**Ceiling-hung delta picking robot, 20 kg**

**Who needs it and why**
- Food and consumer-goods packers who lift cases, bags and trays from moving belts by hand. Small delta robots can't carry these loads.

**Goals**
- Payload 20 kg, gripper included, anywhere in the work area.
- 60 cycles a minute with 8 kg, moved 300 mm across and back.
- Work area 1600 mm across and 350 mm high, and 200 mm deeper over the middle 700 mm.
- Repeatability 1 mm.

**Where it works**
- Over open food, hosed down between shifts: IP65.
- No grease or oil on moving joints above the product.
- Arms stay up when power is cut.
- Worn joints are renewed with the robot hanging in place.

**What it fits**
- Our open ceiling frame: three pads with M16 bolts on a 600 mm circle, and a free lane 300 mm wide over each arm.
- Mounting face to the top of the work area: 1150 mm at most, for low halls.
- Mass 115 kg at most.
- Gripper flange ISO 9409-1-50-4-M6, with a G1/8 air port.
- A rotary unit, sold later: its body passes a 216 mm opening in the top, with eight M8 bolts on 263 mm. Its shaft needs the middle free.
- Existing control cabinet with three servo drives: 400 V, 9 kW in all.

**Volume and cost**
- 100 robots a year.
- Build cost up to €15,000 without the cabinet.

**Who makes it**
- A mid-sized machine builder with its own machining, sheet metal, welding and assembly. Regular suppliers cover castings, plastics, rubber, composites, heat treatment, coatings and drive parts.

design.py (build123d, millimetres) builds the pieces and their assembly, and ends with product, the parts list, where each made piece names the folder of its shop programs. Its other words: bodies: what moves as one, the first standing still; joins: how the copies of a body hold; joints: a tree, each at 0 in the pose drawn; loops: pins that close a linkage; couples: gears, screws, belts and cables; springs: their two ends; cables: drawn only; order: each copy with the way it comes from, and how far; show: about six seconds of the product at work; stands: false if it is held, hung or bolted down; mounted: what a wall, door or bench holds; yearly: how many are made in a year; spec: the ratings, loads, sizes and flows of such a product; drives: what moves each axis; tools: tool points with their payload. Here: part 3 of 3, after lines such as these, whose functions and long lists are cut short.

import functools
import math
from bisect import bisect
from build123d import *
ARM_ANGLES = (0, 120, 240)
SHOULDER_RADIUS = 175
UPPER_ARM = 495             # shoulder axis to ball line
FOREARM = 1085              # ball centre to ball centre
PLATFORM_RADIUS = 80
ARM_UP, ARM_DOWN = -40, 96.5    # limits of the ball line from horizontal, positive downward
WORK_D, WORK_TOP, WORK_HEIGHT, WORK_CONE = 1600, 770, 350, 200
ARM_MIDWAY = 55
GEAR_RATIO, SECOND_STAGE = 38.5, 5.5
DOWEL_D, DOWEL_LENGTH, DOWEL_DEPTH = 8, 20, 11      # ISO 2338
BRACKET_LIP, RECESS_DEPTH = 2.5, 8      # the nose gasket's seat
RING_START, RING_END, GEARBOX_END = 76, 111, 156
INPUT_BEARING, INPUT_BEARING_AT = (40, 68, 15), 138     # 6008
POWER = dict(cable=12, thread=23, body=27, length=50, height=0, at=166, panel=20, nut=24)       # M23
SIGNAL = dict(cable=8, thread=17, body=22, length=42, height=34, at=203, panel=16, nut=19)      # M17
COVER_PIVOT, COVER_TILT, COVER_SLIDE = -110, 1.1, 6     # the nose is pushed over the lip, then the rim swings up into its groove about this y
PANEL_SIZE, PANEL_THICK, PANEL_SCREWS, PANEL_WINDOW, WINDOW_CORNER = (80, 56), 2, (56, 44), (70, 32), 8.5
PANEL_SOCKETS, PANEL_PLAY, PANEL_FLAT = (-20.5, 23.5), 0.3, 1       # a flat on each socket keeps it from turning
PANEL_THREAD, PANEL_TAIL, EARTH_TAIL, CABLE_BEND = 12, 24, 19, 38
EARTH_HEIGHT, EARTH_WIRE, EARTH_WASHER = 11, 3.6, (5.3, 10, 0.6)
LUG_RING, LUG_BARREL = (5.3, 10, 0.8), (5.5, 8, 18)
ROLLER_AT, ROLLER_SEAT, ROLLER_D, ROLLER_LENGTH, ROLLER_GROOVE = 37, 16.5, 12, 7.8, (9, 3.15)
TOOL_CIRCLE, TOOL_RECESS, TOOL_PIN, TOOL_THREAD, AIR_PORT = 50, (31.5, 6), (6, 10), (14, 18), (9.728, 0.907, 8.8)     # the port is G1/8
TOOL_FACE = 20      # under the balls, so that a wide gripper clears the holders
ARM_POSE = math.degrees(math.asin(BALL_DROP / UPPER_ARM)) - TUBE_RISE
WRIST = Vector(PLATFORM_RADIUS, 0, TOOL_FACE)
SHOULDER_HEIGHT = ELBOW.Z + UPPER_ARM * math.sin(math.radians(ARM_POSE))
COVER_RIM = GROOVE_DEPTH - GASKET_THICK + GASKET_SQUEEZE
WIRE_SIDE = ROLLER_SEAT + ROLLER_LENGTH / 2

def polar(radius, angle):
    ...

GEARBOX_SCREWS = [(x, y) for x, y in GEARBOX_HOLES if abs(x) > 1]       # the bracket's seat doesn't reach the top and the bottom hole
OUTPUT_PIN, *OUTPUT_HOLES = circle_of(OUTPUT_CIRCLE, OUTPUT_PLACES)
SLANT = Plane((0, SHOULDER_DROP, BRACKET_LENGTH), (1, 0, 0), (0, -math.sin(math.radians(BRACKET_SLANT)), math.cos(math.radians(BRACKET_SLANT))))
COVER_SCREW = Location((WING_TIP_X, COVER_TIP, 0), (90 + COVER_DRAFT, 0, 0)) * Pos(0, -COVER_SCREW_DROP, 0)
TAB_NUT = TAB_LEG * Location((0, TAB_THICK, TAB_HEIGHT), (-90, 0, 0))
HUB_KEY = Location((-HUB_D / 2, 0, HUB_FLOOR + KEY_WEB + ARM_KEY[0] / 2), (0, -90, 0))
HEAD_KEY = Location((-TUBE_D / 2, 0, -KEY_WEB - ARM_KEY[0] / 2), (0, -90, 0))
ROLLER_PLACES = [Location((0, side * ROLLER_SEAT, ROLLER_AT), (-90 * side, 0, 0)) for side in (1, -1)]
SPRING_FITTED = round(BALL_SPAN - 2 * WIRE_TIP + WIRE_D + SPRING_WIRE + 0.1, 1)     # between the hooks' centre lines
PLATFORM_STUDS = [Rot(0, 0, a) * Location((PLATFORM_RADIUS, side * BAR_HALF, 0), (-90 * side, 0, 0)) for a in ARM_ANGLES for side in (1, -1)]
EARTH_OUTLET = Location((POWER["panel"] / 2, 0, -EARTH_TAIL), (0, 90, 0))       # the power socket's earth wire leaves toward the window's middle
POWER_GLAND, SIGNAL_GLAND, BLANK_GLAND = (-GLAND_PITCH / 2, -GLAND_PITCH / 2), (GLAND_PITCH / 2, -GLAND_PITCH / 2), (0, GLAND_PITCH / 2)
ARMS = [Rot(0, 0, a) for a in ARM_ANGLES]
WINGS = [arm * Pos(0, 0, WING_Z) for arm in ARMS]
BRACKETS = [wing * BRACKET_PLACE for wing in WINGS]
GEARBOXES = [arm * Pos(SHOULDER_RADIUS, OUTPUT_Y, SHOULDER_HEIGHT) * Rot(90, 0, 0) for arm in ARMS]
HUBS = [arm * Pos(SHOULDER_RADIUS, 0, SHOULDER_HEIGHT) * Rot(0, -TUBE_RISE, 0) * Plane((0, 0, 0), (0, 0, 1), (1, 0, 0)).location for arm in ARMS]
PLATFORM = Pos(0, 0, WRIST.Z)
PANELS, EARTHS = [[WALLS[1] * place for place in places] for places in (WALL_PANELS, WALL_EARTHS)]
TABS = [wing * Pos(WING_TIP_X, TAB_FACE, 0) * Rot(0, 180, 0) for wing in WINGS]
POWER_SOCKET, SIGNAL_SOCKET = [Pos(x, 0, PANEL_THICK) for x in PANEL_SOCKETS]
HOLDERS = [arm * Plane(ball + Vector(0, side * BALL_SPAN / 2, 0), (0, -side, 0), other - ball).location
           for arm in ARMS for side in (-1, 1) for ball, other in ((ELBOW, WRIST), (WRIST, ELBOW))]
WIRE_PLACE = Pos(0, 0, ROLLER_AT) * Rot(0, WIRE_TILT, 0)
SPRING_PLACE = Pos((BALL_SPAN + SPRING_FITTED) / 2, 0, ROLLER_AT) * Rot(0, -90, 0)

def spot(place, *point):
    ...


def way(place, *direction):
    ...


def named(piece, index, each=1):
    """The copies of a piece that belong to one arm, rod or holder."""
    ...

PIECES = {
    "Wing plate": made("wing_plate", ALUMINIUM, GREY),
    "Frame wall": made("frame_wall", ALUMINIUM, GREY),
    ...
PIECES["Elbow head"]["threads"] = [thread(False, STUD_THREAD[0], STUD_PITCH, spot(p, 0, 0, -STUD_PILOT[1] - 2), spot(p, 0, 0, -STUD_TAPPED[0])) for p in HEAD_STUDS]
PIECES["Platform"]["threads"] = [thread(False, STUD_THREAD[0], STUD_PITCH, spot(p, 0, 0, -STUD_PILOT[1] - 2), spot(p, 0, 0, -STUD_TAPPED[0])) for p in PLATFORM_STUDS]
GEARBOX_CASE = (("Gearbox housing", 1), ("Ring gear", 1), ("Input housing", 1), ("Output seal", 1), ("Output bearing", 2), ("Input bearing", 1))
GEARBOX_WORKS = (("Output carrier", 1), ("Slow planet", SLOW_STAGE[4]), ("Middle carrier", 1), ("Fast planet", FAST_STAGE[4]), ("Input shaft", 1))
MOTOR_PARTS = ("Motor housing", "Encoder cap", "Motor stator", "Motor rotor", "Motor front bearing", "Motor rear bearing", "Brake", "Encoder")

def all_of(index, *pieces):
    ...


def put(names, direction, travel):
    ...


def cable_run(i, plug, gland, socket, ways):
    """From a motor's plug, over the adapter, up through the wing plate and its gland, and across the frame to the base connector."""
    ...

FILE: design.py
def earth_wire(i):
    """From the earth contact of a power socket, through the window, to its own screw inside the wall."""
    outlet, lug = PANELS[i] * POWER_SOCKET * EARTH_OUTLET, EARTHS[i] * Location((LUG_BARREL[2], 0, EARTH_WASHER[2] + LUG_BARREL[0] / 2), (0, -90, 0))
    bend = -PANEL_SOCKETS[0] - POWER["panel"] / 2 + 1
    points = [(spot(outlet, 0, 0, -4), way(outlet)), (spot(outlet, 0, 0, -1), way(outlet)), (spot(PANELS[i], 0, 0, PANEL_THICK - EARTH_TAIL - bend), way(PANELS[i], 0, 0, -1)),
              (spot(lug, 0, 0, -bend), way(lug)), (spot(lug), way(lug)), (spot(lug, 0, 0, 7), way(lug))]
    return {"d": EARTH_WIRE, "finish": "green and yellow plastic", "through": [["base", *point] for point in points]}


ABOVE, BELOW = [0, 0, 1], [0, 0, -1]
bodies = {"base": ["Wing plate-1"], "platform": ["Platform-1", *named("Ball stud", 1, 6)]}
joins, joints, loops, couples, drives, springs = [], [], [], [], [], []
drive_steps, arm_steps, panel_steps, entry_steps, cover_steps, rod_steps = [], [], [], [], [], []
WALL_NAMES = ["Frame wall-1", "Connector wall-1", "Frame wall-2"]
FIRST_UPPER, FIRST_BRACKET = 7, 10      # where the dowels over the walls and those of the brackets begin
for i, arm in enumerate(ARMS):
    n, back, ahead, axis = i + 1, way(arm, 0, -1, 0), way(arm, 0, 1, 0), spot(GEARBOXES[i])
    upper, shoulder = f"upper arm {n}", f"shoulder {n}"
    bodies[upper] = all_of(i, "Arm hub", "Arm tube", "Elbow head", ("Arm key", 2), "Hub dowel", ("Hub screw", len(OUTPUT_HOLES)), ("Ball stud", 2), *GEARBOX_WORKS[:2])
    bodies[f"middle carrier {n}"] = all_of(i, *GEARBOX_WORKS[2:4])
    bodies[f"rotor {n}"] = all_of(i, "Input shaft", "Clamp screw", "Motor rotor")
    # The controller keeps the tool inside the work area, so an arm goes fully down only while the other two are part of the way down.
    joints.append({"name": shoulder, "type": "hinge", "on": "base", "moves": upper, "at": axis, "axis": ahead, "range": [round(ARM_UP - ARM_POSE, 1), round(ARM_DOWN - ARM_POSE, 1)],
                   "after": {f"shoulder {k + 1}": ARM_MIDWAY for k in range(3) if k != i}})
    for body, at, ratio, piece in ((f"middle carrier {n}", RING_END, SECOND_STAGE, "Middle carrier"), (f"rotor {n}", INPUT_BEARING_AT, GEAR_RATIO, "Input shaft")):
        joints.append({"name": body, "type": "hinge", "on": "base", "moves": body, "at": spot(GEARBOXES[i], 0, 0, at), "axis": ahead})
        couples.append({"follows": body, "drive": shoulder, "ratio": ratio, "between": all_of(i, piece, "Output carrier"), "unit": True})
    # 9.55 N m x 38.5 x 0.94; the peak is the gearbox's limit; 3000 rpm / 38.5
    drives.append({"joint": shoulder, "by": all_of(i, "Motor stator", "Motor rotor"), "rated": 345, "peak": 950, "speed": 467, "brake": True})
    joins += [[*all_of(i, "Arm tube", end), "glue"] for end in ("Arm hub", "Elbow head")]
    joins += [[*all_of(i, "Input shaft", "Motor rotor"), "clamp"], [*all_of(i, "Hub dowel", "Output carrier"), "press"],
              [f"Rim gasket-{n}", "Wing plate-1", "glue"], [*all_of(i, "Nose gasket", "Gearbox bracket"), "glue"]]
    joins += [[*all_of(i, "Cover nut", "Cover bracket"), "press"], [*all_of(i, "Gap pad", "Motor adapter"), "glue"]]
    joins += [[*all_of(i, f"{socket} seal", socket), "glue"] for socket in ("Power socket", "Encoder socket")]
    joins.append([*all_of(i, "Gearbox dowel", "Gearbox housing"), "press"])     # flush with the flange's back, with retaining compound
    joins += [[key, f"{piece}-{n}", "press"] for key, piece in zip(named("Arm key", i, 2), ("Arm hub", "Elbow head"))]
    joins.append([f"Mounting insert-{n}", "Top plate-1", "glue"])
    joins += [[stud, piece, "glue"] for first, piece in ((0, f"Elbow head-{n}"), (3, "Platform-1")) for stud in named("Ball stud", first + i, 2)]
    bracket_dowels = [f"Dowel-{FIRST_BRACKET + 2 * i + k}" for k in range(2)]
    for dowels, piece in ((named("Dowel", i, 2), "Wing plate-1"), ([f"Dowel-{FIRST_UPPER + i}"], WALL_NAMES[i]), (bracket_dowels, f"Gearbox bracket-{n}")):
        joins += [[dowel, piece, "press"] for dowel in dowels]

    drive_steps += [
        {"group": f"drive {n}", "steps": [
            {"put": all_of(i, "Gearbox bracket")},
            put(bracket_dowels, ABOVE, 20),
            {"group": f"gearbox {n}", "steps": [{"put": all_of(i, *GEARBOX_CASE, *GEARBOX_WORKS)}, put(all_of(i, "Gearbox dowel", "Hub dowel"), ahead, 20)]},
            put([f"@gearbox {n}"], back, 170),
            put(all_of(i, "Clamp screw"), BELOW, 40),       # loose at first; tightened through the plug hole once the motor is on
            put(all_of(i, ("Gearbox screw", len(GEARBOX_SCREWS))), back, 130),
            put(all_of(i, "Motor adapter"), back, 40),
            put(all_of(i, ("Adapter screw", 4)), back, 45),
            put(all_of(i, *MOTOR_PARTS), back, 60),
            put(all_of(i, ("Motor screw", 4)), back, 30),
            put(all_of(i, "Screw plug"), BELOW, 20),
            put(all_of(i, "Gap pad"), ABOVE, 10),
            put(all_of(i, "Nose gasket"), way(BRACKETS[i] * SLANT.location), 15)]},
        put([f"@drive {n}"], BELOW, 30),
        put(all_of(i, ("Bracket screw", 6)), ABOVE, 55)]
    arm_steps += [
        {"group": upper, "steps": [
            {"put": all_of(i, "Arm hub")},
            put([f"Arm key-{2 * i + 1}"], way(HUBS[i] * HUB_KEY), 15),
            put(all_of(i, "Arm tube"), way(HUBS[i]), 70),
            {"group": f"elbow head {n}", "steps": [{"put": all_of(i, "Elbow head")}, put([f"Arm key-{2 * i + 2}"], way(HUBS[i] * HEAD_KEY), 15)]},
            put([f"@elbow head {n}"], way(HUBS[i]), 50),
            put([f"Ball stud-{2 * i + 1}"], back, 35),
            put([f"Ball stud-{2 * i + 2}"], ahead, 35)]},
        {"put": [f"@{upper}"], "path": [way(arm, 0, DOWEL_DEPTH, 0), [0, 0, -200]]},
        put(all_of(i, ("Hub screw", len(OUTPUT_HOLES))), ahead, 70)]
    # A drive's two leads are made up and potted on their plate at the bench. Their motor plugs go first, through the wall's window and the wing plate's,
    # and the split entry plate then closes round the cables.
    outward, inward = way(PANELS[i]), way(EARTHS[i])
    panel_steps += [
        {"group": f"connectors {n}", "steps": [
            {"put": all_of(i, "Connector plate")},
            put(all_of(i, "Power socket", "Encoder socket"), outward, 30),
            put(all_of(i, "Power socket nut", "Encoder socket nut"), inward, 30),
            put(all_of(i, "Power socket seal", "Encoder socket seal"), inward, 30)]},
        put([f"@connectors {n}"], outward, 30),
        put(all_of(i, ("Plate screw", 4)), outward, 15),
        *[put(all_of(i, piece), inward, 15) for piece in ("Earth washer", "Earth lug", "Earth screw")]]
    entry_steps += [
        {"put": all_of(i, "Power plug", "Encoder plug"), "path": [way(arm, *move) for move in ((0, 15, 0), (-60, 0, 0), (0, 0, -250))]},
        put(all_of(i, "Cable entry plate", "Power gland", "Encoder gland", "Blank gland"), ABOVE, 20),
        put(all_of(i, ("Entry screw", 4)), ABOVE, 30)]
    cover_steps += [
        {"group": f"cover bracket {n}", "steps": [{"put": all_of(i, "Cover bracket")}, put(all_of(i, "Cover nut"), way(TABS[i] * TAB_NUT), 10)]},
        put([f"@cover bracket {n}"], BELOW, 20),
        put(named("Foot screw", i, 2), BELOW, 15),
        {"put": ["Clear cover-1" if i == 0 else f"White cover-{i}"], "turn": {"at": spot(WINGS[i], SHOULDER_RADIUS, COVER_PIVOT, COVER_RIM), "axis": way(arm, 1, 0, 0), "angle": COVER_TILT},
         "path": [way(arm, 0, -COVER_SLIDE, 0), way(BRACKETS[i] * SLANT.location, 0, 0, RECESS_DEPTH), [0, 0, -250]]},
        put(all_of(i, "Cover washer"), way(WINGS[i] * COVER_SCREW), 10),
        put(all_of(i, "Cover screw"), way(WINGS[i] * COVER_SCREW), 15)]

    for side in range(2):
        r, across = 2 * i + side, way(arm, 0, 2 * side - 1, 0)
        rod, top, foot = f"rod {n}{'ab'[side]}", HOLDERS[2 * r], HOLDERS[2 * r + 1]
        bodies[rod] = all_of(r, "Rod tube", ("Cup holder", 2), ("Rod key", 2), ("Cup", 2), ("Roller", 4), ("Roller screw", 4))
        # The linkage sets how far a ball joint leans: 48 degrees at the edge of the work area.
        joints.append({"name": f"elbow {n}{'ab'[side]}", "type": "ball", "on": upper, "moves": rod, "at": spot(top), "axis": ahead})
        if r == 0:
            joints.append({"name": "wrist", "type": "ball", "on": rod, "moves": "platform", "at": spot(foot), "axis": ahead})
        else:
            loops.append({"between": [rod, "platform"], "type": "ball", "at": spot(foot), "axis": way(foot)})
        steps = [{"put": [f"Rod tube-{r + 1}"]}]
        for h in (2 * r, 2 * r + 1):
            joins += [[f"Rod tube-{r + 1}", f"Cup holder-{h + 1}", "glue"], [*all_of(h, "Cup", "Cup holder"), "snap"], [*all_of(h, "Rod key", "Cup holder"), "press"]]
            steps += [{"group": f"rod end {h + 1}", "steps": [{"put": all_of(h, "Cup holder")}, put(all_of(h, "Rod key"), way(HOLDERS[h], 1, 0, 0), 15)]},
                      put([f"@rod end {h + 1}"], way(HOLDERS[h], 0, 0, -1), 55), put(all_of(h, "Cup"), way(HOLDERS[h], 1, 0, 0), 20)]
            joins += [[screw, f"Cup holder-{h + 1}", "glue"] for screw in named("Roller screw", h, 2)]      # threadlocker
            for k, place in enumerate(ROLLER_PLACES):
                steps += [put([f"{piece}-{2 * h + k + 1}"], way(HOLDERS[h] * place), 20) for piece in ("Roller", "Roller screw")]
        rod_steps += [{"group": rod, "steps": steps}, put([f"@{rod}"], across, 30)]
    # A spring and its two brackets swivel on the rollers, and stay parallel to the ball line.
    for end, where in enumerate(("elbow", "wrist")):
        tie, near, far, spring = f"{where} spring {n}", 4 * i + end, 4 * i + 2 + end, f"Spring-{2 * i + end + 1}"
        brackets = [f"Spring bracket-{h + 1}" for h in (near, far)]
        bodies[tie] = [spring, *brackets]
        joints.append({"name": tie, "type": "hinge", "on": f"rod {n}a", "moves": tie, "at": spot(HOLDERS[near], 0, 0, ROLLER_AT), "axis": way(HOLDERS[near], 0, 1, 0)})
        loops += [{"between": [tie, f"rod {n}b"], "at": spot(HOLDERS[far], 0, y, ROLLER_AT), "axis": way(HOLDERS[far], 0, 1, 0)} for y in (-WIRE_SIDE, WIRE_SIDE)]
        springs.append({"copy": spring, "from": [tie, spot(HOLDERS[near] * SPRING_PLACE)], "to": [tie, spot(HOLDERS[near] * SPRING_PLACE, 0, 0, SPRING_FITTED)]})
        rod_steps += [{"put": [bracket], "path": [way(HOLDERS[h] * WIRE_PLACE, *move) for move in ((-12.2, 0, 0), (0, 0, 15), (45, 0, 0))]} for bracket, h in zip(brackets, (near, far))]
        rod_steps.append(put([spring], way(arm, 1, 0, 0), 40))

order = [
    {"put": ["Wing plate-1"]},
    put(named("Rim gasket", 0, 3), BELOW, 15),
    *drive_steps, *arm_steps,
    put(named("Dowel", 0, 6), ABOVE, 20),
    {"group": "rear wall", "steps": [{"put": ["Connector wall-1"]}, *panel_steps]},
    *[put([wall], ABOVE, 90) for wall in ("@rear wall", *WALL_NAMES[::2])],
    *entry_steps,
    put([f"Dowel-{FIRST_UPPER + i}" for i in range(3)], ABOVE, 20),
    put(["Top plate-1"], ABOVE, 30),
    put(named("Frame screw", 0, 18), ABOVE, 135),
    put(named("Mounting insert", 0, 3), ABOVE, 30),
    *cover_steps,
    {"group": "platform", "steps": [{"put": ["Platform-1"]}, *[put([f"Ball stud-{k + 7}"], way(place), 35) for k, place in enumerate(PLATFORM_STUDS)]]},
    rod_steps[0], rod_steps[1], put(["@platform"], way(ARMS[0], 0, 1, 0), 30), *rod_steps[2:],
]


def reach(x, y, depth):
    angles = {}
    for n, angle in enumerate(ARM_ANGLES, 1):
        out, side, up = Vector(x, y, -depth).rotate(Axis.Z, -angle) + Vector(PLATFORM_RADIUS - SHOULDER_RADIUS, 0, 0)
        far = math.hypot(out, up)
        bend = math.acos((UPPER_ARM**2 + far**2 + side**2 - FOREARM**2) / (2 * UPPER_ARM * far))
        angles[f"shoulder {n}"] = round(math.degrees(math.atan2(-up, out) - bend) - ARM_POSE, 1)
    return angles


# Supply, all from the separate cabinet, which holds the three servo drives and the controller:
#   400 V three-phase, through the cabinet's main switch and a 16 A breaker to each drive
#   9 A rated and 28 A peak from drive 1, 2, 3 -> power socket -> 12 mm cable, 4 x 2.5 mm2 -> power plug -> stator 1, 2, 3
#   Earth: the fourth core -> each motor's housing; a green and yellow wire from each power socket -> ring lug -> its own screw in the rear wall
#   24 V, 0.9 A from each drive's brake output -> the screened pair in the same cable -> brake 1, 2, 3
#   5 V, 0.2 A and the 3.6 V battery from each drive -> encoder socket -> 8 mm cable, four pairs -> encoder plug -> encoder 1, 2, 3
#   Each winding's thermal protector -> the fourth pair of the encoder cable -> the drive's overload input
#   The cell's stop button opens both safe-torque-off channels of all drives and drops the brakes.
cables = [cable_run(i, *run) for i in range(3) for run in ((POWER, POWER_GLAND, POWER_SOCKET, "power"), (SIGNAL, SIGNAL_GLAND, SIGNAL_SOCKET, "signal"))] + [earth_wire(i) for i in range(3)]

PICK, PLACE, LIFT, DIP = polar(WORK_D / 2 - 10, 210), polar(500, 0), WORK_TOP + WORK_HEIGHT / 2, WORK_TOP + WORK_HEIGHT
product = {
    "name": "Delta picking robot, 1600 mm, 20 kg",
    "yearly": 100,
    "pieces": PIECES,
    "bodies": bodies,
    "joins": joins,
    "joints": joints,
    "loops": loops,
    "couples": couples,
    "springs": springs,
    "drives": drives,
    "cables": cables,
    "tools": [{"on": "Platform-1", "at": spot(PLATFORM, 0, 0, -TOOL_FACE), "payload_kg": 20}],
    "order": order,
    "show": [{"move": reach(*point), "seconds": seconds} for point, seconds in (
        ((*PICK, LIFT), 1), ((*PICK, DIP), 0.6), ((*PICK, LIFT), 0.6), ((*PLACE, LIFT), 1.2), ((*PLACE, DIP), 0.6), ((*PLACE, LIFT), 0.6), ((0, 0, DIP + WORK_CONE), 0.8), ((0, 0, SHOULDER_HEIGHT - WRIST.Z), 0.8))],
    "stands": False,
    "mounted": ["Top plate-1"],
    "spec": {"grams": 115000, "volts": 400, "watts": 9000, "mates": [["Platform-1", f"PCD {TOOL_CIRCLE}"], ["Platform-1", "G1/8"], ["Mounting insert-1", "M16"]],
             "loads": [{"on": "Platform-1", "newtons": 200, "way": BELOW}]},
}
